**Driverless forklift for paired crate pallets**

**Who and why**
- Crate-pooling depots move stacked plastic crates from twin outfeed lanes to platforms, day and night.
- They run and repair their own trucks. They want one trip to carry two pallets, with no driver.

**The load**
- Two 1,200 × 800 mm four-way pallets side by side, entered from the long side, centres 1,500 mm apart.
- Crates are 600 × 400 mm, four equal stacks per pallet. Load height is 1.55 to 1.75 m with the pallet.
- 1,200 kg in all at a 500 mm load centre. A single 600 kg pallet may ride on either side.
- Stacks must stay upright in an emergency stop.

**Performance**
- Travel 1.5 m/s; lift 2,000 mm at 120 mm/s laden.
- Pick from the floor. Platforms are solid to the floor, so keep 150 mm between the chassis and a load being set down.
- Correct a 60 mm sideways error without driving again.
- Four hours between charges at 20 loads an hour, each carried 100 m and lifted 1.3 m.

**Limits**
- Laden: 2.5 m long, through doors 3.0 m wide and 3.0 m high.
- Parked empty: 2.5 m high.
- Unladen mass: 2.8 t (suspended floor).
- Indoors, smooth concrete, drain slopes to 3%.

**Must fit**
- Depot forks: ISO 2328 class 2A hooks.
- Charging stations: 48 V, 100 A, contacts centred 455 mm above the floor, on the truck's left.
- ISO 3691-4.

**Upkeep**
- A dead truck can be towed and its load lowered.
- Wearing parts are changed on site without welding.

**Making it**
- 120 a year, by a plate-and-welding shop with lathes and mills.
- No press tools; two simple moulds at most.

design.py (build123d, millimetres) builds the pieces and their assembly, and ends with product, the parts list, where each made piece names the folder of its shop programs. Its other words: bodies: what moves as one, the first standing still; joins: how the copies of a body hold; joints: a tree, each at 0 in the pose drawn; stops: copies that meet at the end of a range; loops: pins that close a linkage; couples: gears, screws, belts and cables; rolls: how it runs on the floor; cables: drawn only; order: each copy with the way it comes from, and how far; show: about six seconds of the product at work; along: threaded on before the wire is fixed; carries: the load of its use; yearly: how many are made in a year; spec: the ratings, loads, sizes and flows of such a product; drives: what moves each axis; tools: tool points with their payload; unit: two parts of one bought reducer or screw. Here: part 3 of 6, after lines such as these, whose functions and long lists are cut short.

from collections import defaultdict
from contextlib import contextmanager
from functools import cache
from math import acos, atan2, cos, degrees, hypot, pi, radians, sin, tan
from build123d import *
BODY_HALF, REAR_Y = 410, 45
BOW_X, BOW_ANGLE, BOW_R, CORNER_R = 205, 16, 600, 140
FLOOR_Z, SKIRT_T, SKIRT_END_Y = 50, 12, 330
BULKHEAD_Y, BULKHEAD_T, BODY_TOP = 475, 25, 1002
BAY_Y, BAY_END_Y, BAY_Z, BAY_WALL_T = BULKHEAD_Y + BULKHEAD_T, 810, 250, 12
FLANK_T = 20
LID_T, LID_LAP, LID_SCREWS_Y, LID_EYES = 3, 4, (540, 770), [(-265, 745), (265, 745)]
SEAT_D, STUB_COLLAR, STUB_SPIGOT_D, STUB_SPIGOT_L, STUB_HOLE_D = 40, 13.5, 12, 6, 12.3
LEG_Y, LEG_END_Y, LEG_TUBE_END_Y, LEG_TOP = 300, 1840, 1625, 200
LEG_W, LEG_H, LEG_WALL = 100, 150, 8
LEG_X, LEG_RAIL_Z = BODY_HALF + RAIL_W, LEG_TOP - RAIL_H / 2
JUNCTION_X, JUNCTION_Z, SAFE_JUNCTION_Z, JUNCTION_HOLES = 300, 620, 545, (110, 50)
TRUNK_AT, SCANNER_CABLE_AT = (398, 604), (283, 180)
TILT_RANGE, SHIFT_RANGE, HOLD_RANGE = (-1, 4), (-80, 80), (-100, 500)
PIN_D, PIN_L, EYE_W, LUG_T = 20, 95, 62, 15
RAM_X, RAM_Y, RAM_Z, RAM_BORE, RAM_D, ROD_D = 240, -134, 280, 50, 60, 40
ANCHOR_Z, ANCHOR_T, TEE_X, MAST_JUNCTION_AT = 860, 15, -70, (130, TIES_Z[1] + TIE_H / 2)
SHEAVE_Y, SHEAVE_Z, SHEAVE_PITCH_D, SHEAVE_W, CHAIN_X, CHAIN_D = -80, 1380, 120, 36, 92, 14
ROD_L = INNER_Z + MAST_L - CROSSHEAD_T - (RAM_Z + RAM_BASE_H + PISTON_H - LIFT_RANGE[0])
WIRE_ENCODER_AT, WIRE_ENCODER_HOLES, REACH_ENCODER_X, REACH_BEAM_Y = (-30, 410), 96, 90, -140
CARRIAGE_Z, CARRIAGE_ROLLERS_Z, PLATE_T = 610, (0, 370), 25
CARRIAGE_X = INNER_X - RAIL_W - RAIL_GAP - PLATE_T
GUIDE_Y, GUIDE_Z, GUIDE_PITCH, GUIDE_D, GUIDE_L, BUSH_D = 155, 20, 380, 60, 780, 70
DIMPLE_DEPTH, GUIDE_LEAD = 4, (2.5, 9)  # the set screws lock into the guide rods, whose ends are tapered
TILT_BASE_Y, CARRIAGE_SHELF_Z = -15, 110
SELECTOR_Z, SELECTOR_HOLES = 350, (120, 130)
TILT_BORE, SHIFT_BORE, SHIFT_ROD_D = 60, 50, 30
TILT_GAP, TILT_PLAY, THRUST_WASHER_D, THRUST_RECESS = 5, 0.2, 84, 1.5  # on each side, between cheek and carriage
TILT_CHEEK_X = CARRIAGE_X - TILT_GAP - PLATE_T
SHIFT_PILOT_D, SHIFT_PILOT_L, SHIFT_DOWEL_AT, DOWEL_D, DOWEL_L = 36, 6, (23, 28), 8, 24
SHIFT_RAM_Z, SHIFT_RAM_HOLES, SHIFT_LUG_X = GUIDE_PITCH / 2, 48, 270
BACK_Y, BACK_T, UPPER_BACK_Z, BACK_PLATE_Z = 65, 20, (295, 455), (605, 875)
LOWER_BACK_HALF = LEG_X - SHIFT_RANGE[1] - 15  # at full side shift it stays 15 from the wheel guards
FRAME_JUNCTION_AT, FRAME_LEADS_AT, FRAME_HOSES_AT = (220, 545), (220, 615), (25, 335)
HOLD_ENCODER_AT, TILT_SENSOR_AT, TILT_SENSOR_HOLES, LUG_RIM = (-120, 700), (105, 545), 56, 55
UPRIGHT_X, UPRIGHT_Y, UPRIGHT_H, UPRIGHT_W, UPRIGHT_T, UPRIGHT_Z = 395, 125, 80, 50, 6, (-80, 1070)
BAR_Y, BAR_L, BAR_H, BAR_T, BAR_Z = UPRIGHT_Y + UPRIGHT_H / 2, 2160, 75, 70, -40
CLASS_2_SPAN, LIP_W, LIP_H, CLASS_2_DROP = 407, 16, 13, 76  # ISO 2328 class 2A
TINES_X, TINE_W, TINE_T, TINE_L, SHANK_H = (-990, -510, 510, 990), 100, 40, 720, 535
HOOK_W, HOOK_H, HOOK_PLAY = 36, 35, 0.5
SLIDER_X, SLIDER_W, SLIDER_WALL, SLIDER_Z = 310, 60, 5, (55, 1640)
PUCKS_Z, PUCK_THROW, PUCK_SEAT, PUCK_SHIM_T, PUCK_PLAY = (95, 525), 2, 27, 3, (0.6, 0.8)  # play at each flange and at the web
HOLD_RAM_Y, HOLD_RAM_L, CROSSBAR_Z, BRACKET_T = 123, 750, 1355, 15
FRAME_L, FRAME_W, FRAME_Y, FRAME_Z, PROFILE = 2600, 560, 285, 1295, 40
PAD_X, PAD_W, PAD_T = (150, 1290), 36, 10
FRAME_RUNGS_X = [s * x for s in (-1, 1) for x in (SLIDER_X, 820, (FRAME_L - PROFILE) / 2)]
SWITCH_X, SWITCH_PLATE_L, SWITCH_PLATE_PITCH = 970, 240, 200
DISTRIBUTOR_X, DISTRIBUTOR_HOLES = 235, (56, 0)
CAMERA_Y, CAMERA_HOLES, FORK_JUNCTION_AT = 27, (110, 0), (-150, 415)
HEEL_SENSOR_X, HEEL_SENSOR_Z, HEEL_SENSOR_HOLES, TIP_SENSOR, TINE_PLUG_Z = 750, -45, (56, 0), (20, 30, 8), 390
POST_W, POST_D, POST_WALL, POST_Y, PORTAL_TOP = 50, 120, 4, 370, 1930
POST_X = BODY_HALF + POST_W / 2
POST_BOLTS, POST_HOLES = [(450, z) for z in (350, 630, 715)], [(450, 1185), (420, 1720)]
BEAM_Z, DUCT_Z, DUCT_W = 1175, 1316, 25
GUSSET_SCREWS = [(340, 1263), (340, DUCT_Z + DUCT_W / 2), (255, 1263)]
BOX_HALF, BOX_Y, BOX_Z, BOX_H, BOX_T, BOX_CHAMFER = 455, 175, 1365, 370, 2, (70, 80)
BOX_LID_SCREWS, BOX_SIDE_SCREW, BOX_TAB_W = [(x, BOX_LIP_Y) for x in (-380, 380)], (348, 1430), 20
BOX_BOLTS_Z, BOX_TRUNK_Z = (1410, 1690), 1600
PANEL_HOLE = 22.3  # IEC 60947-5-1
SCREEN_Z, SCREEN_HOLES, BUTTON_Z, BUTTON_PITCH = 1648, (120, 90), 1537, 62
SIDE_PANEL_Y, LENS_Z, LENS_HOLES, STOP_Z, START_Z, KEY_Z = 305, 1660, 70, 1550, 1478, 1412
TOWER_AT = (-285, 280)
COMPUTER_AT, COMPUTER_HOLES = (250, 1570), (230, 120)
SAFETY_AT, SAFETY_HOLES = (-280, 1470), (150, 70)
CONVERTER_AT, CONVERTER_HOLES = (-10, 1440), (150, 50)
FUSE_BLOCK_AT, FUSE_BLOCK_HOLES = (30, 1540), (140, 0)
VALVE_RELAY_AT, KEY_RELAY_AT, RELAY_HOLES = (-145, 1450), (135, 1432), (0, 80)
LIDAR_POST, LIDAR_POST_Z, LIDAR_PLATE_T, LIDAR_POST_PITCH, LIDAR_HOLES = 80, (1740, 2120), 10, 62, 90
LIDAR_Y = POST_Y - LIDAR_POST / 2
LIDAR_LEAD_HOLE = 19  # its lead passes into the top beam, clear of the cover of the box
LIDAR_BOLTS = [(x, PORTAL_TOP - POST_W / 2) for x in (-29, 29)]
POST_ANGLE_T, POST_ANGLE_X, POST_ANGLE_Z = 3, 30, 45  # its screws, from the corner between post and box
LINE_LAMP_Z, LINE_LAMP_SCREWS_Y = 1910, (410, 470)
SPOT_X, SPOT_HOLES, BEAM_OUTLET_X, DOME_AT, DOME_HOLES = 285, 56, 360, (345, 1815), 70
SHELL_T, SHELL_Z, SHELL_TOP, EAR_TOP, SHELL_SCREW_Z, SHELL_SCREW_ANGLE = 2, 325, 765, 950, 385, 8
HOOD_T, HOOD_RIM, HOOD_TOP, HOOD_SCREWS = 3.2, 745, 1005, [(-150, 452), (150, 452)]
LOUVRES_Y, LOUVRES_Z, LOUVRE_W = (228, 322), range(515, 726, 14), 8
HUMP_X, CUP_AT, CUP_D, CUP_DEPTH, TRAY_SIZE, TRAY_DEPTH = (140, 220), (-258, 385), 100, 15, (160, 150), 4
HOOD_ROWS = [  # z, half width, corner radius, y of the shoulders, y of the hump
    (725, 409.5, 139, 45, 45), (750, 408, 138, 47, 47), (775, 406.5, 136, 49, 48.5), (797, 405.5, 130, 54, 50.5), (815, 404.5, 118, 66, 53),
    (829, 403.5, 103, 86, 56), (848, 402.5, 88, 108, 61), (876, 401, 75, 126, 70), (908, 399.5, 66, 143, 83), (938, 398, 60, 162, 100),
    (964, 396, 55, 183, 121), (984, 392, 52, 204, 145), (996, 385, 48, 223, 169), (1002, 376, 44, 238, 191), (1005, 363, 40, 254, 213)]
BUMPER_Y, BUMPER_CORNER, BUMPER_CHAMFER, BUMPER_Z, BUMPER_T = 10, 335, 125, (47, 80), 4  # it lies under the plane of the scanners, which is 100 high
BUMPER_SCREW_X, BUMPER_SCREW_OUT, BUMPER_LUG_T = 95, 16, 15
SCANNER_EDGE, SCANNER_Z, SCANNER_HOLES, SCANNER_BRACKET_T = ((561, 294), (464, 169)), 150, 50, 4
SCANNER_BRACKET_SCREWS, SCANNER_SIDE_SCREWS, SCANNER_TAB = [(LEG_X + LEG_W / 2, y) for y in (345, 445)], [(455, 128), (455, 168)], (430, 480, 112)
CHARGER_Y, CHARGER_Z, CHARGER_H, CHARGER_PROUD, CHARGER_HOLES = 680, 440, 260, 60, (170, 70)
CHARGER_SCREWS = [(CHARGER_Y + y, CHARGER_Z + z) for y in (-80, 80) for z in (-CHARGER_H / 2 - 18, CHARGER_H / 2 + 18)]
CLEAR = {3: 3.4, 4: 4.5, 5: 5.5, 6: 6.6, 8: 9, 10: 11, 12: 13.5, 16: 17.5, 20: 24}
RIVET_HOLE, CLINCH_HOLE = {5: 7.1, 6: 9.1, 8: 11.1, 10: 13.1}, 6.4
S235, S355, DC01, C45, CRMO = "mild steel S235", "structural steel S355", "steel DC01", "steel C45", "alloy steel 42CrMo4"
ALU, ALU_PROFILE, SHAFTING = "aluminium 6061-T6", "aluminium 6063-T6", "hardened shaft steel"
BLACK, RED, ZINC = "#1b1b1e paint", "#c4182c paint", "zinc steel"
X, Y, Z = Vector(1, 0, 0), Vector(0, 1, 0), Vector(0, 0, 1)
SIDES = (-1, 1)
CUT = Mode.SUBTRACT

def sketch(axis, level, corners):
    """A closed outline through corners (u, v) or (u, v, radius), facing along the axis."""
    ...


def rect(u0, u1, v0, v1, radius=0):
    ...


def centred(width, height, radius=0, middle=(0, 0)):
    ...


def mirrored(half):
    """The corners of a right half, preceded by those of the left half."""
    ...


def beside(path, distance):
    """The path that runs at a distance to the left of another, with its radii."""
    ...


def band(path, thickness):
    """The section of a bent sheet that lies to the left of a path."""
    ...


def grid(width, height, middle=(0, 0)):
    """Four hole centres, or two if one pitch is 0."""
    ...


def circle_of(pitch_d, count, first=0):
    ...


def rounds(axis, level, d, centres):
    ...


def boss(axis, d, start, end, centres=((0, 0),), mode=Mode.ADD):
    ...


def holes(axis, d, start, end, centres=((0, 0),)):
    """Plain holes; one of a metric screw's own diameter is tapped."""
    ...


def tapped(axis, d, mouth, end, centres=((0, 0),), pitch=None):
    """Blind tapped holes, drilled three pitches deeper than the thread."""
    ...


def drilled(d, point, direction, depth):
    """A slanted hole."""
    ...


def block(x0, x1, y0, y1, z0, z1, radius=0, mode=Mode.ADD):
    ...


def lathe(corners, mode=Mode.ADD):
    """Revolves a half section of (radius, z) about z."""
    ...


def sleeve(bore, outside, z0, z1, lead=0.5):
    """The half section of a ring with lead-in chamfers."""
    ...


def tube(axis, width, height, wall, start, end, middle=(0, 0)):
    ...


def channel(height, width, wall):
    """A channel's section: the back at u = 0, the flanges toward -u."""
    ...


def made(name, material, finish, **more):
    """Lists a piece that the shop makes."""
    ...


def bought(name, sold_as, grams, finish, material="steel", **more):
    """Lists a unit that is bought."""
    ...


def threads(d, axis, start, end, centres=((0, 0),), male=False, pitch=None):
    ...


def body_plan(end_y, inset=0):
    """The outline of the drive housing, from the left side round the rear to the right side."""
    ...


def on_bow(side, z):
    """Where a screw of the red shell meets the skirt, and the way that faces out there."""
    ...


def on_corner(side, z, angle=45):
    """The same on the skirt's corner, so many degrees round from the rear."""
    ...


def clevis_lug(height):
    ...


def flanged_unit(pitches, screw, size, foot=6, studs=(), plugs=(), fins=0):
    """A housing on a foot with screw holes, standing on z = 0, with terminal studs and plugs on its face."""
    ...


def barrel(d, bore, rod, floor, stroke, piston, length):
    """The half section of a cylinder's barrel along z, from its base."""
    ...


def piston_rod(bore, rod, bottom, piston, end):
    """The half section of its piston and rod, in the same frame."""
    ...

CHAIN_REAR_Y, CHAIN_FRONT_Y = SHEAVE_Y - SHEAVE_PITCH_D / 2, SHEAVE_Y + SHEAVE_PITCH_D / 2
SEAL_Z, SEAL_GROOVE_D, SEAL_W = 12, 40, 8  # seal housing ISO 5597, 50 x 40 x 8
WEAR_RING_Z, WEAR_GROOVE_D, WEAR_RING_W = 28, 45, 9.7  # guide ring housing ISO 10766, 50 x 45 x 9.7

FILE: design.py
@bought("Piston seal", "polyurethane piston seal 50 x 40 x 7.2 for ISO 5597 housings, 400 bar", 6, "black rubber", "polyurethane rubber")
def make_piston_seal():  # its lips are left plain
    half = SEAL_W / 2 - 0.4
    with BuildPart() as part:
        lathe([(SEAL_GROOVE_D / 2, -half), (RAM_BORE / 2 + 0.7, -half, 2.8), (RAM_BORE / 2 + 0.7, half, 2.8), (SEAL_GROOVE_D / 2, half)])
    return part.part


@bought("Wear ring", "piston guide tape 9.5 x 2.5, bronze-filled PTFE, cut to length for a 50 bore", 10, "#6b5a3c plastic", "PTFE")
def make_wear_ring():  # drawn without its slit
    with BuildPart() as part:
        lathe(rect(WEAR_GROOVE_D / 2, RAM_BORE / 2 - 0.06, 0.1, WEAR_RING_W - 0.1))
    return part.part


@made("Ram rod", SHAFTING, "chrome", threads=threads(20, "z", 0, 42))
def make_ram_rod():
    with BuildPart() as part:
        boss("z", ROD_D, 0, ROD_L)
        tapped("z", 20, 0, 42)
        tapped("z", 12, ROD_L, ROD_L - 24)
    return part.part


# ---------------------------------------------------------------- fork carriage and tilt frame
PIVOT_Z = GUIDE_Z + GUIDE_PITCH
CARRIAGE_BACK_Y = -40
CLAMPING_HOLES = [(50, 40), (20, 200), (80, PIVOT_Z + 35), (110, PIVOT_Z - 70)]  # they hold the plate while it is bored


@made("Carriage plate", S355, BLACK)
def make_carriage_plate():
    t, nose = PLATE_T / 2, GUIDE_Y + 58
    with BuildPart() as part:
        extrude(sketch("x", -t, [(-65, -65, 10), (80, -65, 10), (80, 240, 60), (nose, PIVOT_Z - 35, 40), (nose, PIVOT_Z + 60, 45), (-65, PIVOT_Z + 60, 10)]), PLATE_T)
        holes("x", STUB_HOLE_D, -t, t, [(0, z) for z in CARRIAGE_ROLLERS_Z])
        holes("x", BUSH_D, -t, t, [(GUIDE_Y, PIVOT_Z)])
        holes("x", CLEAR[6], -t, t, CLAMPING_HOLES)
        holes("z", 6, PIVOT_Z, PIVOT_Z + 60, [(0, GUIDE_Y)])  # grease nipple
    return part.part


@made("Carriage back", S355, BLACK)
def make_carriage_back():
    with BuildPart() as part:
        extrude(sketch("y", -20, rect(-CARRIAGE_X, CARRIAGE_X, -50, CARRIAGE_SHELF_Z)), 20)
    return part.part


@made("Carriage shelf", S355, BLACK)
def make_carriage_shelf():
    with BuildPart() as part:
        block(-CARRIAGE_X, CARRIAGE_X, -52, 20, 0, ANCHOR_T)
        holes("z", CLEAR[16], 0, ANCHOR_T, [(s * CHAIN_X, CHAIN_FRONT_Y) for s in SIDES])
    return part.part


@made("Carriage front", S355, BLACK)
def make_carriage_front():
    with BuildPart() as part:
        extrude(sketch("y", 0, rect(-CARRIAGE_X, CARRIAGE_X, 250, PIVOT_Z + 45)), 20)
        holes("y", 6, 0, 20, grid(*SELECTOR_HOLES, (0, SELECTOR_Z)))
        extrude(sketch("y", 0, centred(90, 50, 15, (0, SELECTOR_Z - 20))), 20, mode=CUT)  # hoses
    return part.part


@made("Tilt lug", S355, BLACK)
def make_tilt_lug():
    return clevis_lug(TILT_BASE_Y - CARRIAGE_BACK_Y)


@bought("Selector valve", "three-way selector manifold 24 V with load-holding checks, and a 50 bar reducing valve for the hold-down", 4200, "#26282b paint")
def make_selector_valve():
    return flanged_unit(SELECTOR_HOLES, 6, (136, 108, 40), 10, [(x, 20) for x in (-45, 0, 45)], [(0, -25)])


@made("Bush", "phosphor bronze", "bronze")
def make_bush():
    bore, outside = GUIDE_D + 0.24, BUSH_D + 0.09  # the bore closes by 0.08 when it is pressed in
    with BuildPart() as part:
        lathe(sleeve(bore, outside, -PLATE_T / 2, PLATE_T / 2, 1))
        for d in (bore, outside):  # grease runs round the outer groove, and through two holes to the inner one
            lathe(rect(d / 2 - 1, d / 2 + 1, -2, 2), CUT)
        holes("x", 2.5, -outside / 2, outside / 2)
    return part.part


@bought("Grease nipple", "grease nipple DIN 71412 A, M6 x 1", 3, ZINC, threads=threads(6, "z", 0, -5.5, male=True))
def make_grease_nipple():
    with BuildPart() as part:
        lathe([(0, -5.5), (3, -5.5), (3, 3), (2.2, 5), (3.25, 7.5), (2.2, 10), (0, 10)])
        extrude(sketch("z", 0, circle_of(8.1, 6)), 3)
    return part.part


@made("Guide rod", SHAFTING, "chrome")
def make_guide_rod():
    r, half, (lead, lead_l) = GUIDE_D / 2, GUIDE_L / 2, GUIDE_LEAD
    with BuildPart() as part:
        lathe([(0, -half), (r - lead, -half), (r, lead_l - half), (r, half - lead_l), (r - lead, half), (0, half)])
        holes("y", 12.1, r - DIMPLE_DEPTH, r, grid(0, 2 * TILT_CHEEK_X + PLATE_T))
        tapped("z", 12, half, half - 24)  # for the handle that pushes and pulls it, whose collar stops on the shift lug
        holes("z", 8.2, half - 12, half, [(0, 18)])  # the handle's pin clocks it by this hole, in line with the dimples
    return part.part


CHEEK_BORE_D, CHEEK_PILOT_D, CHEEK_LEAD, THRUST_SEAT_D = GUIDE_D + 0.06, SHIFT_PILOT_D + 0.03, 1, THRUST_WASHER_D + 0.4


def tilt_cheek_plate():
    """The cheek before its lead-ins and the seat of the thrust washer are milled."""
    t, (dowel_y, dowel_z) = PLATE_T / 2, SHIFT_DOWEL_AT
    with BuildPart() as part:
        extrude(sketch("x", -t, rect(-48, 48, -50, GUIDE_PITCH + 50, 30)), PLATE_T)
        holes("x", CHEEK_BORE_D, -t, t, [(0, 0), (0, GUIDE_PITCH)])
        holes("z", 12, -50, 0)  # set screws
        holes("z", 12, GUIDE_PITCH, GUIDE_PITCH + 50)
        holes("x", CHEEK_PILOT_D, -t, t, [(0, SHIFT_RAM_Z)])
        holes("x", DOWEL_D + 0.2, -t, t, [(dowel_y, SHIFT_RAM_Z + dowel_z)])  # the dowel brings the rod bores within 0.7, and the rods do the rest
        holes("x", CLEAR[8], -t, t, grid(0, SHIFT_RAM_HOLES + 12, (0, SHIFT_RAM_Z)))
    return part.part


def cheek_mouths(side):
    """Diameter, height and depth under the face of each bore's mouth on one side of the cheek."""
    return [(CHEEK_BORE_D, 0, 0), (CHEEK_PILOT_D, SHIFT_RAM_Z, 0), (CHEEK_BORE_D, GUIDE_PITCH, THRUST_RECESS * (side > 0))]


@made("Tilt cheek", S355, BLACK)
def make_tilt_cheek():
    plate, t = tilt_cheek_plate(), PLATE_T / 2
    with BuildPart() as part:
        add(plate)
        holes("x", THRUST_SEAT_D, t - THRUST_RECESS, t, [(0, GUIDE_PITCH)])
        for s in SIDES:
            for d, z, depth in cheek_mouths(s):
                with Locations(Plane((s * (t - depth - CHEEK_LEAD), 0, z), z_dir=X * s)):
                    Cone(d / 2 - CHEEK_LEAD, d / 2 + CHEEK_LEAD, 2 * CHEEK_LEAD, mode=CUT)
    return part.part


@made("Thrust washer", "phosphor bronze", "bronze")
def make_thrust_washer():  # it takes the side shift's push, is greased through the bush, and is chosen from 3.5 to 9 thick to suit the welded gap
    with BuildPart() as part:
        lathe(sleeve(GUIDE_D + 1, THRUST_WASHER_D, 0, THRUST_RECESS + TILT_GAP - TILT_PLAY))
    return part.part


@bought("Dowel", f"dowel ISO 8734 {DOWEL_D} x {DOWEL_L}", 9, "steel", "bearing steel 100Cr6")
def make_dowel():
    r, half = DOWEL_D / 2 + 0.006, DOWEL_L / 2
    with BuildPart() as part:
        lathe([(0, -half), (r - 0.5, -half), (r, 1.5 - half), (r, half - 1.5), (r - 0.5, half), (0, half)])
    return part.part


TILT_RAM = "compact hydraulic cylinder 60/30 x 35, double-acting, 210 bar, bronze-bushed eyes 20 and 60"
TILT_SPAN, TILT_EYE_R = GUIDE_Y - TILT_BASE_Y, 43


@bought("Tilt barrel", TILT_RAM, 1900, BLACK)
def make_tilt_barrel():
    with BuildPart() as part:
        lathe([(r, z + 28) for r, z in barrel(70, TILT_BORE, 30, 10, 35, 18, 78)])
        boss("x", 40, -EYE_W / 2, EYE_W / 2)
        boss("z", 30, 12, 28)
        boss("y", 16, -48, -32, [(0, 45), (0, 90)])  # ports
        holes("x", PIN_D + 0.04, -EYE_W / 2, EYE_W / 2)
    return part.part


@bought("Tilt rod", TILT_RAM, 1400, "chrome", threads=threads(6, "y", -TILT_EYE_R, 8 - TILT_EYE_R, [(0, TILT_SPAN)]))
def make_tilt_rod():
    with BuildPart() as part:
        lathe(piston_rod(TILT_BORE, 30, 45.5, 18, TILT_SPAN - 35))
        boss("x", 2 * TILT_EYE_R, -20, 20, [(0, TILT_SPAN)])
        holes("y", 6, -TILT_EYE_R, 0, [(0, TILT_SPAN)])  # grease nipple
        holes("x", GUIDE_D + 0.1, -20, 20, [(0, TILT_SPAN)])
    return part.part


SHIFT_RAM = "hydraulic block cylinder 50/30 x 160, double-acting, 210 bar, with absolute position sensor 24 V, CAN"
SHIFT_RAM_SCREWS = grid(0, SHIFT_RAM_HOLES + 12)
SHIFT_ROD_END = TILT_CHEEK_X + SHIFT_LUG_X


@bought("Shift barrel", SHIFT_RAM, 7400, BLACK, threads=threads(8, "z", 0, 20, SHIFT_RAM_SCREWS) + threads(8, "z", 2 * TILT_CHEEK_X, 2 * TILT_CHEEK_X - 20, SHIFT_RAM_SCREWS))
def make_shift_barrel():
    length = 2 * TILT_CHEEK_X
    with BuildPart() as part:
        block(-33, 33, -40, 40, 0, length, 6)
        block(-14, 14, -54, -40, 20, length - 20)  # the sensor, which reads a magnet in the piston
        boss("x", 12, -28, -14, [(-47, length / 2)])  # its M12 plug
        holes("z", SHIFT_BORE + 0.1, 25, 25 + SHIFT_RANGE[1] - SHIFT_RANGE[0] + 35)
        pilot = SHIFT_PILOT_D / 2 - 0.01
        for s, end in zip(SIDES, (0, length)):  # a pilot and a dowel for each cheek
            lathe([(0, end), (pilot, end), (pilot, end + s * (SHIFT_PILOT_L - 1)), (pilot - 1, end + s * SHIFT_PILOT_L), (0, end + s * SHIFT_PILOT_L)])
            holes("z", DOWEL_D, end, end - s * DOWEL_L / 2, [(s * SHIFT_DOWEL_AT[0], SHIFT_DOWEL_AT[1])])
        holes("z", SHIFT_ROD_D + 0.1, 30, length + SHIFT_PILOT_L)
        boss("y", 16, 40, 54, [(0, 40), (0, length - 40)])  # ports
        holes("z", 8, 0, 20, SHIFT_RAM_SCREWS)
        holes("z", 8, length - 20, length, SHIFT_RAM_SCREWS)
    return part.part


@bought("Shift rod", SHIFT_RAM, 2000, "chrome", threads=threads(12, "z", SHIFT_ROD_END, SHIFT_ROD_END - 26))
def make_shift_rod():
    with BuildPart() as part:
        lathe(piston_rod(SHIFT_BORE, SHIFT_ROD_D, 25 - SHIFT_RANGE[0], 35, SHIFT_ROD_END))
        holes("z", 12, SHIFT_ROD_END - 26, SHIFT_ROD_END)
    return part.part


# ---------------------------------------------------------------- wide frame, forks and hold-down
BAR_TOP = BAR_Z + CLASS_2_SPAN
TINE_Y, TINE_Z = BAR_Y + BAR_T + HOOK_PLAY, BAR_Z - CLASS_2_DROP
HOLD_RAM_Z = UPPER_BACK_Z[1] + BRACKET_T

@made("Shift lug", S355, BLACK)
def make_shift_lug():
    t = PLATE_T / 2
    with BuildPart() as part:
        extrude(sketch("x", -t, [(BACK_Y, -LUG_RIM), (BACK_Y, GUIDE_PITCH + LUG_RIM), (-56, GUIDE_PITCH + LUG_RIM, 45), (-50, -LUG_RIM, 45)]), PLATE_T)
        holes("x", BUSH_D, -t, t, [(0, 0), (0, GUIDE_PITCH)])
        holes("x", CLEAR[12], -t, t, [(0, SHIFT_RAM_Z)])
        holes("x", 16.5, -t, t, grid(0, SHIFT_RAM_HOLES + 12, (0, SHIFT_RAM_Z)))  # the driver reaches the screws of the cheeks
        holes("z", 6, -LUG_RIM, 0)  # grease nipples
        holes("z", 6, GUIDE_PITCH, GUIDE_PITCH + LUG_RIM)
    return part.part


@made("Lower back bar", S355, BLACK)
def make_lower_back_bar():
    with BuildPart() as part:
        extrude(sketch("y", 0, rect(-LOWER_BACK_HALF, LOWER_BACK_HALF, -70, 60, 5)), BACK_T)
    return part.part


@made("Upper back bar", S355, BLACK)
def make_upper_back_bar():
    with BuildPart() as part:
        extrude(sketch("y", 0, rect(10 - UPRIGHT_X, UPRIGHT_X - 10, *UPPER_BACK_Z, 5)), BACK_T)
        holes("y", 40, 0, BACK_T, [FRAME_HOSES_AT])  # hoses and cables
        holes("y", 6, 0, BACK_T, grid(JUNCTION_HOLES[0], 0, FORK_JUNCTION_AT))
    return part.part


@made("Upright", S355, BLACK)
def make_upright():  # the pair is welded on a gauge and straightened, and its tracks are masked
    with BuildPart() as part:
        extrude(sketch("z", UPRIGHT_Z[0], channel(UPRIGHT_H, UPRIGHT_W, UPRIGHT_T)), UPRIGHT_Z[1] - UPRIGHT_Z[0])
    return part.part


@made("Back plate", S355, BLACK)
def make_back_plate():
    half, (low, high), tab = UPRIGHT_X - 10, BACK_PLATE_Z, UPPER_BACK_Z[1]
    with BuildPart() as part:
        extrude(sketch("y", -8, [(-half, low, 5), (60, low, 15), (60, tab), (330, tab), (330, low, 15), (half, low, 5), (half, high, 5), (-half, high, 5)]), 8)
        extrude(sketch("y", -8, centred(44, 44, 6, (-235, 780))), 8, mode=CUT)
        holes("y", 6, -8, 0, grid(JUNCTION_HOLES[0], 0, FRAME_JUNCTION_AT) + grid(WIRE_ENCODER_HOLES, 0, HOLD_ENCODER_AT) + grid(TILT_SENSOR_HOLES, 0, TILT_SENSOR_AT))
        holes("y", 24.5, -8, 0, [FRAME_LEADS_AT])  # cables to the hold-down
    return part.part


@bought("Tilt sensor", "gyro-compensated inclinometer 24 V, 0.1 degree, with CAN", 150, "#2c2e31 paint", "aluminium")
def make_tilt_sensor():
    return flanged_unit((TILT_SENSOR_HOLES, 0), 6, (40, 44, 28), 6, (), [(0, 0)])


@made("Hold ram bracket", S355, BLACK)
def make_hold_ram_bracket():
    with BuildPart() as part:
        extrude(sketch("z", 0, [(-45, BACK_Y + 8), (45, BACK_Y + 8), (30, HOLD_RAM_Y + 28, 10), (-30, HOLD_RAM_Y + 28, 10)]), BRACKET_T)
        holes("z", CLEAR[10], 0, BRACKET_T, [(0, HOLD_RAM_Y)])
    return part.part


def lipped_bar():
    """A class 2 bar with its lip at the top, on the side of the forks."""
    return [(0, -BAR_H), (BAR_T, -BAR_H), (BAR_T, 0), (BAR_T - LIP_W, 0), (BAR_T - LIP_W, -LIP_H), (0, -LIP_H)]


@made("Upper fork bar", S355, BLACK)
def make_upper_fork_bar():
    with BuildPart() as part:
        extrude(sketch("x", -BAR_L / 2, lipped_bar()), BAR_L)
        tapped("z", 8, 0, -18, [(x, BAR_T - LIP_W / 2) for x in TINES_X])
        tapped("y", 6, BAR_T, BAR_T - 18, [c for s in SIDES for c in grid(*HEEL_SENSOR_HOLES, (s * HEEL_SENSOR_X, HEEL_SENSOR_Z))])
    return part.part


@made("Lower fork bar", S355, BLACK)
def make_lower_fork_bar():
    with BuildPart() as part:
        extrude(sketch("x", -BAR_L / 2, [(y, -z) for y, z in lipped_bar()]), BAR_L)
        tapped("z", 6, BAR_H, BAR_H - 16, grid(*CAMERA_HOLES, (0, CAMERA_Y)))
    return part.part


def hook():
    """The section of a fork hook, from the back of the shank and the edge of the lip."""
    gap, top = LIP_W + 2 * HOOK_PLAY, HOOK_H - LIP_H + 1
    return [(0, 0), (0, top), (-HOOK_W, top), (-HOOK_W, 1 - LIP_H), (-gap, 1 - LIP_H), (-gap, 0)]


TINE = "sensor fork ISO 2330 class 2A, 100 x 40 x 720, forged with an upset heel, quenched and tempered, with its hooks and a photoelectric tip sensor 24 V"
TIP_SENSOR_Y, TIP_SENSOR_Z = TINE_T + TINE_L - 3 - TIP_SENSOR[1], TINE_T - 3 - TIP_SENSOR[2]


@bought("Tine", TINE, 36500, BLACK, CRMO)
def make_tine():
    with BuildPart() as part:
        extrude(sketch("x", -TINE_W / 2, [(0, 0, 45), (TINE_T + TINE_L - 380, 0), (TINE_T + TINE_L, TINE_T - 14), (TINE_T + TINE_L, TINE_T), (TINE_T, TINE_T, 18),
                                          (TINE_T, SHANK_H, 10), (0, SHANK_H)]), TINE_W)
        for level, up in ((BAR_TOP - TINE_Z, 1), (CLASS_2_DROP - 3 * HOOK_PLAY, -1)):
            extrude(sketch("x", 10 - TINE_W / 2, [(y, level + up * z) for y, z in hook()]), TINE_W - 20)
        holes("z", CLEAR[8], BAR_TOP - TINE_Z, BAR_TOP - TINE_Z + HOOK_H, [(0, -HOOK_PLAY - LIP_W / 2)])  # the screw that locks the fork
        block(-TIP_SENSOR[0] / 2, TIP_SENSOR[0] / 2, TIP_SENSOR_Y, TINE_T + TINE_L, TIP_SENSOR_Z, TIP_SENSOR_Z + TIP_SENSOR[2], mode=CUT)
        boss("y", 12, -12, 0, [(0, TINE_PLUG_Z)])  # the M12 plug of the lead inside it
    return part.part


@bought("Tip sensor", TINE, 20, "#5a1218 plastic", "PC")
def make_tip_sensor():  # it lies 3 behind the tip
    width, length, height = TIP_SENSOR
    with BuildPart() as part:
        block(-width / 2, width / 2, 0, length, 0, height)
    return part.part


@bought("Heel sensor", "laser distance sensor 24 V, 10 to 1000 mm", 60, "#2c2e31 paint", "aluminium")
def make_heel_sensor():  # between each pair of forks, 20 behind their faces, it tells that the stack is home
    return flanged_unit(HEEL_SENSOR_HOLES, 6, (40, 44, 20))


@bought("Pallet camera", "3D pallet camera 24 V 10 W with Ethernet", 600, "#2c2e31 paint", "aluminium")
def make_pallet_camera():  # it stands on the lower fork bar, which shields it, 60 behind the faces of the forks
    case = flanged_unit(CAMERA_HOLES, 6, (92, 40, 60))
    with BuildPart() as part:
        add(case)
        boss("y", 14, 20, 23, [(x, 45) for x in (-28, 0, 28)])  # lenses
        boss("y", 12, -30, -20, grid(40, 0, (0, 45)))  # M12 plugs
    return part.part


HOLD_RAM = "slim hydraulic cylinder 28/20 x 600, double-acting, 100 bar"
HOLD_ROD_END = CROSSBAR_Z - HOLD_RAM_Z
HOLD_EYE_AT = (HOLD_ENCODER_AT[0], -13)


@bought("Hold barrel", HOLD_RAM, 3400, BLACK, threads=threads(10, "z", 0, 20))
def make_hold_barrel():
    with BuildPart() as part:
        lathe(barrel(40, 28, 20, 50, HOLD_RANGE[1] - HOLD_RANGE[0], 50, HOLD_RAM_L))
        boss("x", 16, 17, 34, [(0, 60), (0, HOLD_RAM_L - 40)])  # ports
        holes("z", 10, 0, 20)
    return part.part


@bought("Hold rod", HOLD_RAM, 1900, "chrome", threads=threads(10, "z", HOLD_ROD_END, HOLD_ROD_END - 22))
def make_hold_rod():
    with BuildPart() as part:
        lathe(piston_rod(28, 20, 50 - HOLD_RANGE[0], 50, HOLD_ROD_END))
        holes("z", 10, HOLD_ROD_END - 22, HOLD_ROD_END)
    return part.part


@made("Slider", S355, BLACK)
def make_slider():
    with BuildPart() as part:
        tube("z", SLIDER_W, SLIDER_W, SLIDER_WALL, *SLIDER_Z)
        holes("x", RIVET_HOLE[10], SLIDER_W / 2 - SLIDER_WALL, SLIDER_W / 2, [(0, z) for z in PUCKS_Z])
    return part.part


@made("Slider cap", S355, BLACK)
def make_slider_cap():
    with BuildPart() as part:
        extrude(sketch("z", 0, centred(SLIDER_W - 5, SLIDER_W - 5, 8)), 4)
    return part.part


@made("Crossbar", S355, BLACK)
def make_crossbar():
    half, rod = SLIDER_X - SLIDER_W / 2, [(0, HOLD_RAM_Y - UPRIGHT_Y)]
    with BuildPart() as part:
        tube("x", SLIDER_W, SLIDER_W, SLIDER_WALL, -half, half, (0, SLIDER_W / 2))
        holes("z", CLEAR[10], 0, SLIDER_WALL, rod)
        holes("z", 20.5, SLIDER_W - SLIDER_WALL, SLIDER_W, rod)
        holes("z", 6, 0, SLIDER_WALL, [HOLD_EYE_AT])
        holes("z", 5, SLIDER_W - SLIDER_WALL, SLIDER_W, [c for s in SIDES for c in grid(*DISTRIBUTOR_HOLES, (s * DISTRIBUTOR_X, 0))])
    return part.part


@bought("Distributor", "terminal box with two cable glands, for the load switches of one side", 60, "#8c9094 plastic", "PA6")
def make_distributor():
    return flanged_unit(DISTRIBUTOR_HOLES, 5, (44, 36, 32), 4)


@made("Slider tie", S355, BLACK)
def make_slider_tie():
    with BuildPart() as part:
        extrude(sketch("y", -4, centred(2 * SLIDER_X - SLIDER_W, 85)), 8)
    return part.part


@made("Arm", S355, BLACK)
def make_arm():
    start = UPRIGHT_Y + SLIDER_W / 2
    with BuildPart() as part:
        tube("y", SLIDER_W, SLIDER_W, SLIDER_WALL, 0, FRAME_Y + FRAME_W - start, (0, SLIDER_W / 2))
        holes("z", RIVET_HOLE[8], 0, SLIDER_WALL, [(0, y - start) for y in ARM_SCREWS_Y])
    return part.part


def puck_blank():
    r, length = UPRIGHT_H / 2 - UPRIGHT_T - PUCK_PLAY[0], UPRIGHT_X - UPRIGHT_T - SLIDER_X - SLIDER_W / 2 - PUCK_SHIM_T - PUCK_PLAY[1]
    with BuildPart() as part:
        lathe([(0, 0), (r - 1, 0), (r, 1), (r, length - 2), (r - 2, length), (0, length)])
    return part.part


@made("Puck", "acetal (POM)", "#e8e6dc plastic")
def make_puck():  # an eccentric: it is turned on its screw until it lies midway between the flanges
    blank, screw = puck_blank(), [(0, PUCK_THROW)]
    with BuildPart() as part:
        add(blank)
        holes("z", CLEAR[10], 0, PUCK_SEAT, screw)
        holes("z", 21, PUCK_SEAT, UPRIGHT_W, screw)
    return part.part


@made("Puck shim", DC01, ZINC)
def make_puck_shim():  # chosen from 0.5 to 6 thick, to suit the width of the two weldments
    with BuildPart() as part:
        boss("z", SLIDER_W, 0, PUCK_SHIM_T)
        holes("z", CLEAR[10], 0, PUCK_SHIM_T)
    return part.part


ARM_SCREWS_Y = (FRAME_Y + 90, FRAME_Y + FRAME_W - 90)


def grooved(size, grooves, width=8, depth=5):
    """The outline of a square aluminium profile with grooves at these places on each face."""
    half, side = size / 2, []
    for at in grooves:
        side += [(at - width / 2, -half), (at - width / 2 + 1, depth - half), (at + width / 2 - 1, depth - half), (at + width / 2, -half)]
    side += [(half - 1.5, -half), (half, 1.5 - half)]
    return side + [(-v, u) for u, v in side] + [(-u, -v) for u, v in side] + [(v, -u) for u, v in side]


def frame_profile():
    """Outline and the four voids of the 40 x 40 profile; its T-slots are plain grooves."""
    void = [(4, 9), (9, 4), (13, 4), (13, 7), (17.5, 7), (17.5, 17.5), (7, 17.5), (7, 13), (4, 13)]
    return grooved(PROFILE, [0], 6, 4), [[(a * u, b * v) for u, v in void] for a in SIDES for b in SIDES]


@made("Frame rail", ALU_PROFILE, "aluminium")
def make_frame_rail():
    outline, voids = frame_profile()
    with BuildPart() as part:
        extrude(sketch("x", -FRAME_L / 2, outline), FRAME_L)
        extrude([sketch("x", -FRAME_L / 2, void) for void in voids], FRAME_L, mode=CUT)
        holes("y", CLEAR[6], -PROFILE / 2, PROFILE / 2, [(x, 0) for x in FRAME_RUNGS_X])
        for s in SIDES:
            holes("x", 6.8, s * FRAME_L / 2, s * (FRAME_L / 2 - 11))
        tapped("z", 5, PROFILE / 2, 2, [c for s in SIDES for c in grid(SWITCH_PLATE_PITCH, 0, (s * SWITCH_X, 0))])
    return part.part


@bought("Rail cap", "end cap 40 x 40 with a ribbed peg", 6, "black plastic", "PA6")
def make_rail_cap():  # its ribs are left plain
    with BuildPart() as part:
        extrude(sketch("z", 0, centred(PROFILE, PROFILE, 4)), 3)
        lathe([(0, -9), (3, -9), (3.445, -8), (3.445, 0), (0, 0)])
    return part.part


@made("Frame rung", ALU_PROFILE, "aluminium")
def make_frame_rung():
    (outline, voids), half = frame_profile(), FRAME_W / 2 - PROFILE
    with BuildPart() as part:
        extrude(sketch("y", -half, outline), 2 * half)
        extrude([sketch("y", -half, void) for void in voids], 2 * half, mode=CUT)
        for s in SIDES:
            tapped("y", 6, s * half, s * (half - 24))
        holes("z", CLEAR[8], -PROFILE / 2, PROFILE / 2, [(0, y - FRAME_Y - FRAME_W / 2) for y in ARM_SCREWS_Y])
    return part.part


@made("Switch plate", S235, BLACK)
def make_switch_plate():
    with BuildPart() as part:
        extrude(sketch("z", 0, [(-SWITCH_PLATE_L / 2, -20, 4), (SWITCH_PLATE_L / 2, -20, 4), (SWITCH_PLATE_L / 2, 25, 4), (55, 25), (45, 95, 8), (-45, 95, 8), (-55, 25), (-SWITCH_PLATE_L / 2, 25, 4)]), 8)
        holes("z", CLEAR[5], 0, 8, grid(SWITCH_PLATE_PITCH, 0) + grid(56, 0, (0, 55)))
        holes("z", 26, 0, 8, [(0, 55)])
    return part.part


@bought("Load switch", "spring plunger switch 24 V with rubber foot", 700, "#a9a39a paint", "aluminium", threads=threads(5, "z", 0, 12, grid(56, 0)))
def make_load_switch():
    foot = -8 - PROFILE - PAD_T - 3  # it trips 3 before the pads meet the load
    with BuildPart() as part:
        block(-40, 40, -32, 32, 0, 100, 6)
        lathe([(0, 0), (7, 0), (7, foot + 10), (12, foot + 10), (12, foot, 3), (0, foot)])
        holes("z", 5, 0, 12, grid(56, 0))
    return part.part


@made("Pad", "rubber EPDM", "#77746e rubber")
def make_pad():
    with BuildPart() as part:
        block(*PAD_X, -PAD_W / 2, PAD_W / 2, -PAD_T, 0, 3)
    return part.part


@made("Rung pad", "rubber EPDM", "#77746e rubber")
def make_rung_pad():  # the heads of the frame's screws lie deep in its holes
    half = FRAME_W / 2 - PROFILE
    with BuildPart() as part:
        block(-PAD_W / 2, PAD_W / 2, -half, half, -PAD_T, 0, 3)
        holes("z", 17, -PAD_T, 0, [(0, y - FRAME_Y - FRAME_W / 2) for y in ARM_SCREWS_Y])
    return part.part


# ---------------------------------------------------------------- covers and outside fittings
@made("Red shell", DC01, RED)
def make_red_shell():
    front = POST_Y - 4
    side_view = [(0, SHELL_Z), (front - 36, SHELL_Z, 8), (front, EAR_TOP, 8), (275, EAR_TOP, 60), (175, SHELL_TOP, 90), (0, SHELL_TOP)]
    with BuildPart() as part:
        extrude(sketch("z", SHELL_Z, band(body_plan(front, -SHELL_T), SHELL_T)), EAR_TOP - SHELL_Z)
        extrude(sketch("x", -BODY_HALF - 10, side_view), 2 * BODY_HALF + 20, mode=Mode.INTERSECT)
        for s in SIDES:
            point, out = on_bow(s, SHELL_SCREW_Z)
            drilled(CLEAR[6], point - out, out, SHELL_T + 2)
        louvres = [sketch("x", BODY_HALF, rect(*LOUVRES_Y, z - LOUVRE_W / 2, z + LOUVRE_W / 2, 3)) for z in LOUVRES_Z]
        extrude(louvres, SHELL_T, mode=CUT)  # the cooling air leaves past the tank
    return part.part


@made("Hood rest", DC01, RED)
def make_hood_rest():
    with BuildPart() as part:
        extrude(sketch("z", -3, [(-40, 0), (40, 0), (40, 12, 4), (-40, 12, 4)]), 3)
    return part.part


def even(rows, count):
    """Rows at even steps, on curves that pass through the given ones and never overshoot them."""
    steps = [hypot(b[0] - a[0], (b[3] - a[3] + b[4] - a[4]) / 2) for a, b in zip(rows, rows[1:])]
    rates = [[(v - u) / h for u, v in zip(a, b)] for a, b, h in zip(rows, rows[1:], steps)]
    slopes = [rates[0], *([2 * p * q / (p + q) if p * q > 0 else 0 for p, q in zip(a, b)] for a, b in zip(rates, rates[1:])), rates[-1]]
    for i in range(count):
        s, k = i * sum(steps) / (count - 1), 0
        while k < len(steps) - 1 and s > steps[k]:
            s, k = s - steps[k], k + 1
        t, h = s / steps[k], steps[k]
        yield [(1 + 2 * t) * (1 - t) ** 2 * a + t * (1 - t) ** 2 * h * p + t * t * (3 - 2 * t) * b + t * t * (t - 1) * h * q
               for a, b, p, q in zip(rows[k], rows[k + 1], slopes[k], slopes[k + 1])]


def hood_front(z):
    """The drafted front wall that is trimmed off."""
    return BULKHEAD_Y + 60 - (z - HOOD_RIM) / 8


def hood_row(z, half, radius, shoulder_y, hump_y):
    """Points round the hood at one height, from the left front to the right front."""
    bow = lambda x: BOW_R - (BOW_R ** 2 - max(x - BOW_X + BOW_R * tan(radians(BOW_ANGLE / 2)), 0) ** 2) ** 0.5
    fade = lambda x: 0.5 + 0.5 * cos(pi * min(max((x - HUMP_X[0]) / (HUMP_X[1] - HUMP_X[0]), 0), 1))
    start = radians(BOW_ANGLE)
    corner_x = half - radius * (1 - sin(start))
    points = [(x, shoulder_y + bow(x) - (shoulder_y - hump_y) * fade(x)) for x in (0, 45, 90, 120, 140, 156, 172, 188, 204, 220, 240, 270, (270 + corner_x) / 2)]
    centre_y = shoulder_y + bow(corner_x) + radius * cos(start)
    points += [(half - radius + radius * sin(a), centre_y - radius * cos(a)) for a in (start + (pi / 2 - start) * k / 5 for k in range(6))]
    points += [(half, centre_y + (hood_front(z) - centre_y) * f) for f in (0.1, 0.3, 0.6, 1)]
    return [Vector(x, y, z) for x, y in mirrored(points[1:])[:len(points) - 1] + points]


@cache
def hood_body(wall=0):
    """The hood as a solid, before it is trimmed; with a wall, the room inside it, which is the forming tool."""
    rows, wires, steps = [hood_row(*row) for row in even(HOOD_ROWS, 26)], [], [0]
    middle = rows[len(rows) // 2]
    for a, b in zip(middle, middle[1:]):
        steps.append(steps[-1] + (b - a).length)
    for j, row in enumerate(rows):
        below, above, points = rows[max(j - 1, 0)], rows[min(j + 1, len(rows) - 1)], []
        for i, point in enumerate(row):
            along = (row[min(i + 1, len(row) - 1)] - point).normalized() if i < len(row) - 1 else Vector()
            along += (point - row[i - 1]).normalized() if i else Vector()
            inner = point - along.cross(above[i] - below[i]).normalized() * wall
            z = {0: point.Z, len(rows) - 1: point.Z - wall}.get(j, inner.Z)
            points.append(Vector(inner.X, hood_front(z) if i in (0, len(row) - 1) else inner.Y, z))
        wires.append(Wire([Edge.make_spline(points, parameters=steps), Edge.make_line(points[-1], points[0])]))
    dish = beside([(CUP_D / 2 + 2 * TRAY_DEPTH, TRAY_DEPTH), (CUP_D / 2 + TRAY_DEPTH - CUP_DEPTH, -CUP_DEPTH, 10), (0, -CUP_DEPTH)], wall)
    rim = beside([(TRAY_DEPTH, TRAY_DEPTH), (-TRAY_DEPTH, -TRAY_DEPTH), (-CUP_D, -TRAY_DEPTH)], wall)[:2]
    with BuildPart() as cup:  # a shallow tray with a cup in its middle
        loft([sketch("z", z, centred(TRAY_SIZE[0] + 2 * out, TRAY_SIZE[1] + 2 * out, 35 + out)) for out, z in rim], ruled=True)
        lathe([(0, dish[0][1]), *dish])
    return Solid.make_loft(wires) - Pos(*CUP_AT, HOOD_TOP) * cup.part


@made("Hood", "ABS", "#202124 plastic")
def make_hood():
    outside, inside = hood_body(), hood_body(HOOD_T)
    with BuildPart() as part:
        add(outside)
        block(-BODY_HALF - 10, BODY_HALF + 10, 0, BULKHEAD_Y - 1, HOOD_RIM, HOOD_TOP + 10, mode=Mode.INTERSECT)
        add(inside, mode=CUT)
        holes("z", CLEAR[6], HOOD_TOP - HOOD_T - 1, HOOD_TOP + 1, HOOD_SCREWS)
    return part.part


@made("Battery lid", S235, BLACK)
def make_battery_lid():
    with BuildPart() as part:
        block(1 - BODY_HALF, BODY_HALF - 1, BAY_Y - LID_LAP, BAY_END_Y, 0, LID_T, 5)
        holes("z", CLEAR[6], 0, LID_T, LID_EYES)
        holes("z", CLEAR[6], 0, LID_T, [(s * (BODY_HALF - FLANK_T / 2), y) for s in SIDES for y in LID_SCREWS_Y])
        for x, y in grid(400, 0, (0, 700)):  # vents
            block(x - 55, x + 55, y - 5, y + 5, 0, LID_T, 4.5, CUT)
    return part.part


@bought("Lid eye", "eye bolt DIN 580 M6", 50, "blackened steel", threads=threads(6, "z", 0, -13, male=True))
def make_lid_eye():
    with BuildPart() as part:
        lathe([(0, -13), (3, -13), (3, 0), (10, 0), (10, 4), (7, 6), (0, 6)])
        with Locations(Pos(0, 0, 19) * Rot(90, 0, 0)):
            Torus(14, 4)
    return part.part


def bumper_path(inset=0):
    return beside(mirrored([(BUMPER_CORNER, BUMPER_Y, 40), (BUMPER_CORNER + BUMPER_CHAMFER, BUMPER_Y + BUMPER_CHAMFER)]), inset)


def bumper_lugs():
    """The places of the bumper's screws, on top of their lugs; y points away from the skirt."""
    feet = [(Vector(s * BUMPER_SCREW_X, REAR_Y, BUMPER_Z[1]), -Y) for s in SIDES] + [on_corner(s, BUMPER_Z[1]) for s in SIDES]
    return [Plane(point + out * BUMPER_SCREW_OUT, x_dir=out.cross(Z), z_dir=Z).location for point, out in feet]


BUMPER_SCREWS = [(lug.position.X, lug.position.Y) for lug in bumper_lugs()]


@made("Bumper band", S235, BLACK)
def make_bumper_band():
    with BuildPart() as part:
        extrude(sketch("z", BUMPER_Z[0], band(bumper_path(), BUMPER_T)), BUMPER_Z[1] - BUMPER_Z[0])
    return part.part


@made("Bumper top", S235, BLACK)
def make_bumper_top():
    outer = bumper_path(2)
    with BuildPart() as part:
        extrude(sketch("z", 0, [*outer, (BODY_HALF - 10, 190), (10 - BODY_HALF, 190)]), BUMPER_T)
        extrude(sketch("z", 0, body_plan(SKIRT_END_Y, -2)), BUMPER_T, mode=CUT)
        holes("z", CLEAR[8], 0, BUMPER_T, BUMPER_SCREWS)
    return part.part


@made("Bumper lug", S235, BLACK)
def make_bumper_lug():
    with BuildPart() as part:
        extrude(sketch("z", -BUMPER_LUG_T, [(-16, -BUMPER_SCREW_OUT), (16, -BUMPER_SCREW_OUT), (16, 12, 6), (-16, 12, 6)]), BUMPER_LUG_T)
        holes("z", 8, -BUMPER_LUG_T, 0)
    return part.part


@bought("Safety edge", "rubber safety edge 14 x 32, self-adhesive, 24 V with two contacts", 600, "#3a3a3d rubber", "rubber EPDM")
def make_safety_edge():
    with BuildPart() as part:
        extrude(sketch("z", 0, band(bumper_path(-14), 14)), 32)
    return part.part


SCANNER_A, SCANNER_B = (Vector(*p) for p in SCANNER_EDGE)
SCANNER_ALONG = (SCANNER_A - SCANNER_B).normalized()
SCANNER_OUT = SCANNER_ALONG.cross(Z)
SCANNER_FLANGE, GUARD_SCREWS = 105, grid(130, 45, (0, -45))


def scanner_frame(side):
    """The middle of the bracket's slanted edge, on top of the leg; z points out, y up."""
    middle = (SCANNER_A + SCANNER_B) / 2
    out = Vector(side * SCANNER_OUT.X, SCANNER_OUT.Y, 0)
    return Plane((side * middle.X, middle.Y, LEG_TOP), x_dir=Z.cross(out), z_dir=out).location


def scanner_bracket(side):
    t, half, frame = SCANNER_BRACKET_T, (SCANNER_A - SCANNER_B).length / 2, scanner_frame(side)
    a, b = SCANNER_A - SCANNER_OUT * 2 * t, SCANNER_B - SCANNER_OUT * 2 * t
    inner, post, outer, (tab_y, end_y, tab_z) = BODY_HALF + 3, POST_X + POST_W / 2 + 2, LEG_X + LEG_W + t, SCANNER_TAB
    top = [(b.X, b.Y), (a.X, a.Y), (a.X, end_y), (post, end_y, 5), (post, POST_Y - 3), (inner, POST_Y - 3), (inner, b.Y + 35, 10)]
    tab = band([(outer, tab_z), (outer, LEG_TOP + t, 2 * t), (a.X, LEG_TOP + t)], t)  # it lies against the side of the leg
    with BuildPart() as part:
        extrude(sketch("z", LEG_TOP, [(side * c[0], *c[1:]) for c in top]), t)
        extrude(sketch("y", tab_y, [(side * c[0], *c[1:]) for c in tab]), end_y - tab_y)
        holes("x", CLEAR[8], side * (outer - t), side * outer, SCANNER_SIDE_SCREWS)
        extrude(frame * sketch("x", -half, band([(t, -2 * t), (t, 0, 2 * t), (t - SCANNER_FLANGE, 0)], t)), 2 * half)
        holes("z", CLEAR[8], LEG_TOP, LEG_TOP + t, [(side * x, y) for x, y in SCANNER_BRACKET_SCREWS])
        for d, centres in ((CLEAR[5], grid(SCANNER_HOLES, 0, (0, SCANNER_Z - LEG_TOP - 20))), (16.5, [(0, SCANNER_Z - LEG_TOP)]), (CLEAR[6], GUARD_SCREWS)):
            extrude([frame * face for face in rounds("z", -t, d, centres)], t, mode=CUT)
    return part.part


@made("Left scanner bracket", S235, BLACK)
def make_left_scanner_bracket():
    return scanner_bracket(-1)


@made("Right scanner bracket", S235, BLACK)
def make_right_scanner_bracket():
    right = scanner_bracket(-1)
    with BuildPart() as part:
        add(mirror(right, Plane.YZ, mode=Mode.PRIVATE))
    return part.part


@made("Scanner guard", S235, BLACK)
def make_scanner_guard():
    t = 3
    with BuildPart() as part:
        extrude(sketch("x", -78, band([(-80, 0), (-2, 0, 2 * t), (-2, 60)], t)), 156)
        extrude(sketch("z", 0, rect(-46, 46, -90, -16, 4)), t, mode=CUT)
        holes("z", CLEAR[6], 0, t, GUARD_SCREWS)
    return part.part


SCANNER = "safety laser scanner 24 V 5 W, 275 degrees"
OPTICS_OUT, SCANNER_DEPTH = 82, 123  # the mirror stands 7 outside the wheel guards, so that it sees along the leg


@bought("Scanner", SCANNER, 550, "#2b2b2e plastic", "aluminium", threads=threads(5, "z", 0, 10, grid(SCANNER_HOLES, 0, (0, -20))))
def make_scanner():
    with BuildPart() as part:
        extrude(sketch("y", -30, [(-42, 0), (42, 0), (42, SCANNER_DEPTH, 30), (-42, SCANNER_DEPTH, 30)]), 60)
        boss("y", 78, -98, -38, [(0, OPTICS_OUT)])  # optics, hanging down
        boss("y", 60, -38, -30, [(0, OPTICS_OUT)])
        holes("z", 5, 0, 10, grid(SCANNER_HOLES, 0, (0, -20)))
    return part.part


@bought("Scanner lamp", SCANNER, 1, "#38e070 plastic", "PC")
def make_scanner_lamp():
    with BuildPart() as part:
        block(-11, 11, -10, 2, SCANNER_DEPTH, SCANNER_DEPTH + 2, 3)
    return part.part


@made("Charger housing", S235, BLACK)
def make_charger_housing():
    t, half = 3, CHARGER_H / 2
    hat = mirrored([(half - t, CHARGER_PROUD - t, t), (half - t, 0, 2 * t), (half + 32, 0)])
    with BuildPart() as part:
        extrude(sketch("x", -110, band(hat, t)), 220)
        holes("z", CLEAR[6], 0, t, [(y - CHARGER_Y, z - CHARGER_Z) for y, z in CHARGER_SCREWS])
        holes("z", CLEAR[6], CHARGER_PROUD - t, CHARGER_PROUD, grid(*CHARGER_HOLES, (0, 15)))
        holes("z", 44, CHARGER_PROUD - t, CHARGER_PROUD)
    return part.part


@made("Charger cheek", S235, BLACK)
def make_charger_cheek():
    half = CHARGER_H / 2 - 3
    with BuildPart() as part:
        extrude(sketch("x", -1.5, [(-half, 1), (half, 1), (half, CHARGER_PROUD - 3, 3), (-half, CHARGER_PROUD - 3, 3)]), 3)
    return part.part


CHARGER = "charging contact block 48 V 100 A"


@bought("Charging block", CHARGER, 600, "#49d6a0 plastic", "PA6", threads=threads(6, "z", 0, 14, grid(*CHARGER_HOLES)))
def make_charging_block():
    with BuildPart() as part:
        block(-105, 105, -56, 56, 0, 22, 18)
        for y in (-22, 22):
            block(-75, 75, y - 13, y + 13, 19, 22, 3, CUT)
            block(-77, 77, y - 15, y + 15, 17, 19, 5, CUT)
        holes("z", 6, 0, 14, grid(*CHARGER_HOLES))
    return part.part


@bought("Charging contact", CHARGER, 110, "#a9bdb8 paint", "copper")
def make_charging_contact():
    with BuildPart() as part:
        block(-77, 77, -15, 15, 17, 19, 5)
        block(-75, 75, -13, 13, 19, 22.5, 3)
    return part.part


# ---------------------------------------------------------------- portal and control box
def post(side):
    """A post about its own axis; z counts from the floor."""
    middle = POST_Y + POST_D / 2
    inner, outer, rear = (-side * POST_W / 2, -side * (POST_W / 2 - POST_WALL)), (side * POST_W / 2, side * (POST_W / 2 - POST_WALL)), (-POST_D / 2, POST_WALL - POST_D / 2)
    local = lambda centres: [(y - middle, z) for y, z in centres]
    with BuildPart() as part:
        tube("z", POST_W, POST_D, POST_WALL, LEG_TOP + 12, PORTAL_TOP - 3)
        holes("x", CLEAR[12], *inner, local(POST_BOLTS))
        holes("x", 24.5, *outer, local(POST_BOLTS + POST_HOLES))  # for the key, and for drawing cables in
        holes("x", 24.5, *inner, local([TRUNK_AT]))
        holes("x", RIVET_HOLE[6], *outer, local([(y, LINE_LAMP_Z) for y in LINE_LAMP_SCREWS_Y]))
        holes("x", 8.5, *outer, local([(sum(LINE_LAMP_SCREWS_Y) / 2, LINE_LAMP_Z)]))
        holes("y", RIVET_HOLE[6], *rear, [(0, z) for z in BOX_BOLTS_Z])
        holes("y", 24.5, *rear, [(-side * 2, BOX_TRUNK_Z)])
        holes("x", 24.5, *inner, local([(middle, DOME_AT[1])]))
    return part.part


@made("Left post", S235, BLACK)
def make_left_post():
    return post(-1)


@made("Right post", S235, BLACK)
def make_right_post():
    return post(1)


def bush(hole, bore, length):
    r, inside = hole / 2 + 0.15, bore / 2
    with BuildPart() as part:
        lathe([(inside, -length), (r - 0.4, -length), (r, 1 - length), (r, 0), (r + 2, 0), (r + 2, 2), (inside, 2)])
    return part.part


@bought("Cable bush", "push-in cable bush for a 24.5 hole", 2, "black rubber", "rubber EPDM")
def make_cable_bush():
    return bush(24.5, 21.5, 8)


@bought("Lead bush", "push-in cable bush for a 19 hole", 1, "black rubber", "rubber EPDM")
def make_lead_bush():
    return bush(LIDAR_LEAD_HOLE, 16, 8)


@bought("Hose bush", "push-in cable bush for a 40 hole", 8, "black rubber", "rubber NBR")
def make_hose_bush():
    return bush(40, 35, 20)


@made("Post cap", S235, BLACK)
def make_post_cap():
    with BuildPart() as part:
        extrude(sketch("z", 0, centred(POST_W - 4, POST_D - 4, 6)), 3)
    return part.part


@made("Top beam", S235, BLACK)
def make_top_beam():
    rear = (0, POST_WALL)
    with BuildPart() as part:
        tube("x", POST_D, POST_W, POST_WALL, -BODY_HALF, BODY_HALF, (POST_D / 2, 0))
        holes("y", RIVET_HOLE[8], *rear, [(x, 0) for x, z in LIDAR_BOLTS])
        holes("y", RIVET_HOLE[5], *rear, grid(SPOT_HOLES, 0, (SPOT_X, 0)))
        holes("z", 24.5, -POST_W / 2, POST_WALL - POST_W / 2, grid(2 * BEAM_OUTLET_X, 0, (0, POST_D / 2)))
        holes("y", LIDAR_LEAD_HOLE, *rear)
        holes("y", 8.5, *rear, [(SPOT_X, 0)])
    return part.part


@made("Dome plate", S235, BLACK)
def make_dome_plate():
    x, z, top = *DOME_AT, PORTAL_TOP - POST_W
    with BuildPart() as part:
        extrude(sketch("y", 0, [(BODY_HALF, z - 50), (BODY_HALF, top), (x - 45, top), (x - 45, z - 50, 40)]), 5)
        holes("y", 5, 0, 5, grid(0, DOME_HOLES, DOME_AT))
        holes("y", 8.5, 0, 5, [DOME_AT])
    return part.part


@made("Middle beam", S235, BLACK)
def make_middle_beam():
    with BuildPart() as part:
        tube("x", POST_W, POST_D, POST_WALL, -BODY_HALF, BODY_HALF, (POST_W / 2, POST_D / 2))
        holes("y", RIVET_HOLE[8], 0, POST_WALL, [(s * x, z - BEAM_Z) for s in SIDES for x, z in GUSSET_SCREWS if z < DUCT_Z])
    return part.part


@made("Upper rail", S235, BLACK)
def make_upper_rail():
    with BuildPart() as part:
        block(-BODY_HALF, BODY_HALF, 0, 10, 0, DUCT_W)
        holes("y", 8, 0, 10, [(s * x, z - DUCT_Z) for s in SIDES for x, z in GUSSET_SCREWS if z > DUCT_Z])
    return part.part


@made("Gusset", S235, BLACK)
def make_gusset():
    with BuildPart() as part:
        extrude(sketch("y", -2, [(BODY_HALF - 12, BEAM_Z + 12, 4), (BODY_HALF - 12, BOX_Z - 3, 4), (228, BOX_Z - 3, 4), (228, BEAM_Z + 60, 10), (290, BEAM_Z + 12, 10)]), 4)
        holes("y", CLEAR[8], -2, 2, GUSSET_SCREWS)
    return part.part


def box_plan(inset=0, front=POST_Y):
    return beside(mirrored([(BOX_HALF - BOX_CHAMFER[0], BOX_Y, 6), (BOX_HALF, BOX_Y + BOX_CHAMFER[1], 6), (BOX_HALF, front)]), inset)

@made("Box cover", DC01, RED)
def make_box_cover():
    rear, left, both = (BOX_Y, BOX_Y + BOX_T), (-BOX_HALF, BOX_T - BOX_HALF), (-BOX_HALF, BOX_HALF)
    with BuildPart() as part:
        extrude(sketch("z", BOX_Z, band(box_plan(), BOX_T)), BOX_H)
        extrude(sketch("y", BOX_Y, centred(102, 74, 2, (0, SCREEN_Z))), BOX_T, mode=CUT)
        holes("y", CLEAR[4], *rear, grid(*SCREEN_HOLES, (0, SCREEN_Z)))
        holes("y", PANEL_HOLE, *rear, [(k * BUTTON_PITCH, BUTTON_Z) for k in (-1, 0, 1)])
        holes("x", PANEL_HOLE, *both, [(SIDE_PANEL_Y, STOP_Z), (SIDE_PANEL_Y, KEY_Z)])
        holes("x", PANEL_HOLE, *left, [(SIDE_PANEL_Y, START_Z)])
        holes("x", CLEAR[4], *both, grid(0, LENS_HOLES, (SIDE_PANEL_Y, LENS_Z)))
        holes("x", 10.5, *both, [(SIDE_PANEL_Y, LENS_Z)])
        holes("x", CLEAR[5], *both, [BOX_SIDE_SCREW])
    return part.part


def box_lid():
    with BuildPart() as part:
        extrude(sketch("z", 0, box_plan(BOX_T)), BOX_T)
        holes("z", CLEAR[5], 0, BOX_T, BOX_LID_SCREWS)
    return part.part


POST_ANGLE_FEET = grid(LIDAR_POST + 2 * POST_ANGLE_X, 0, (0, LIDAR_Y))


@made("Box top", DC01, RED)
def make_box_top():
    lid = box_lid()
    with BuildPart() as part:
        add(lid)
        holes("z", PANEL_HOLE, 0, BOX_T, [TOWER_AT])
        holes("z", CLINCH_HOLE, 0, BOX_T, POST_ANGLE_FEET)
    return part.part


@made("Box bottom", DC01, RED)
def make_box_bottom():
    lid = box_lid()
    with BuildPart() as part:
        add(lid)
        for x in range(-300, 301, 40):  # vents
            block(x - 2.5, x + 2.5, 230, 310, 0, BOX_T, 2, CUT)
    return part.part


BOX_UNITS = {"Computer": (COMPUTER_AT, COMPUTER_HOLES), "Safety controller": (SAFETY_AT, SAFETY_HOLES), "Converter": (CONVERTER_AT, CONVERTER_HOLES),
             "Fuse block": (FUSE_BLOCK_AT, FUSE_BLOCK_HOLES), "Valve relay": (VALVE_RELAY_AT, RELAY_HOLES), "Key relay": (KEY_RELAY_AT, RELAY_HOLES)}
BOX_NUTS = [centre for place, pitches in BOX_UNITS.values() for centre in grid(*pitches, place)]
COMPUTER_SOCKETS = [(22 * k - 88, -66) for k in range(9)]
SAFETY_SOCKETS = [(30 * k - 45, y) for y in (35, 0, -35) for k in range(4)]
FUSE_WAYS = [(14 * k - 49, -14) for k in range(8)]
KEY_RELAY_WAYS = [(0, 16 * k - 24) for k in range(4)]
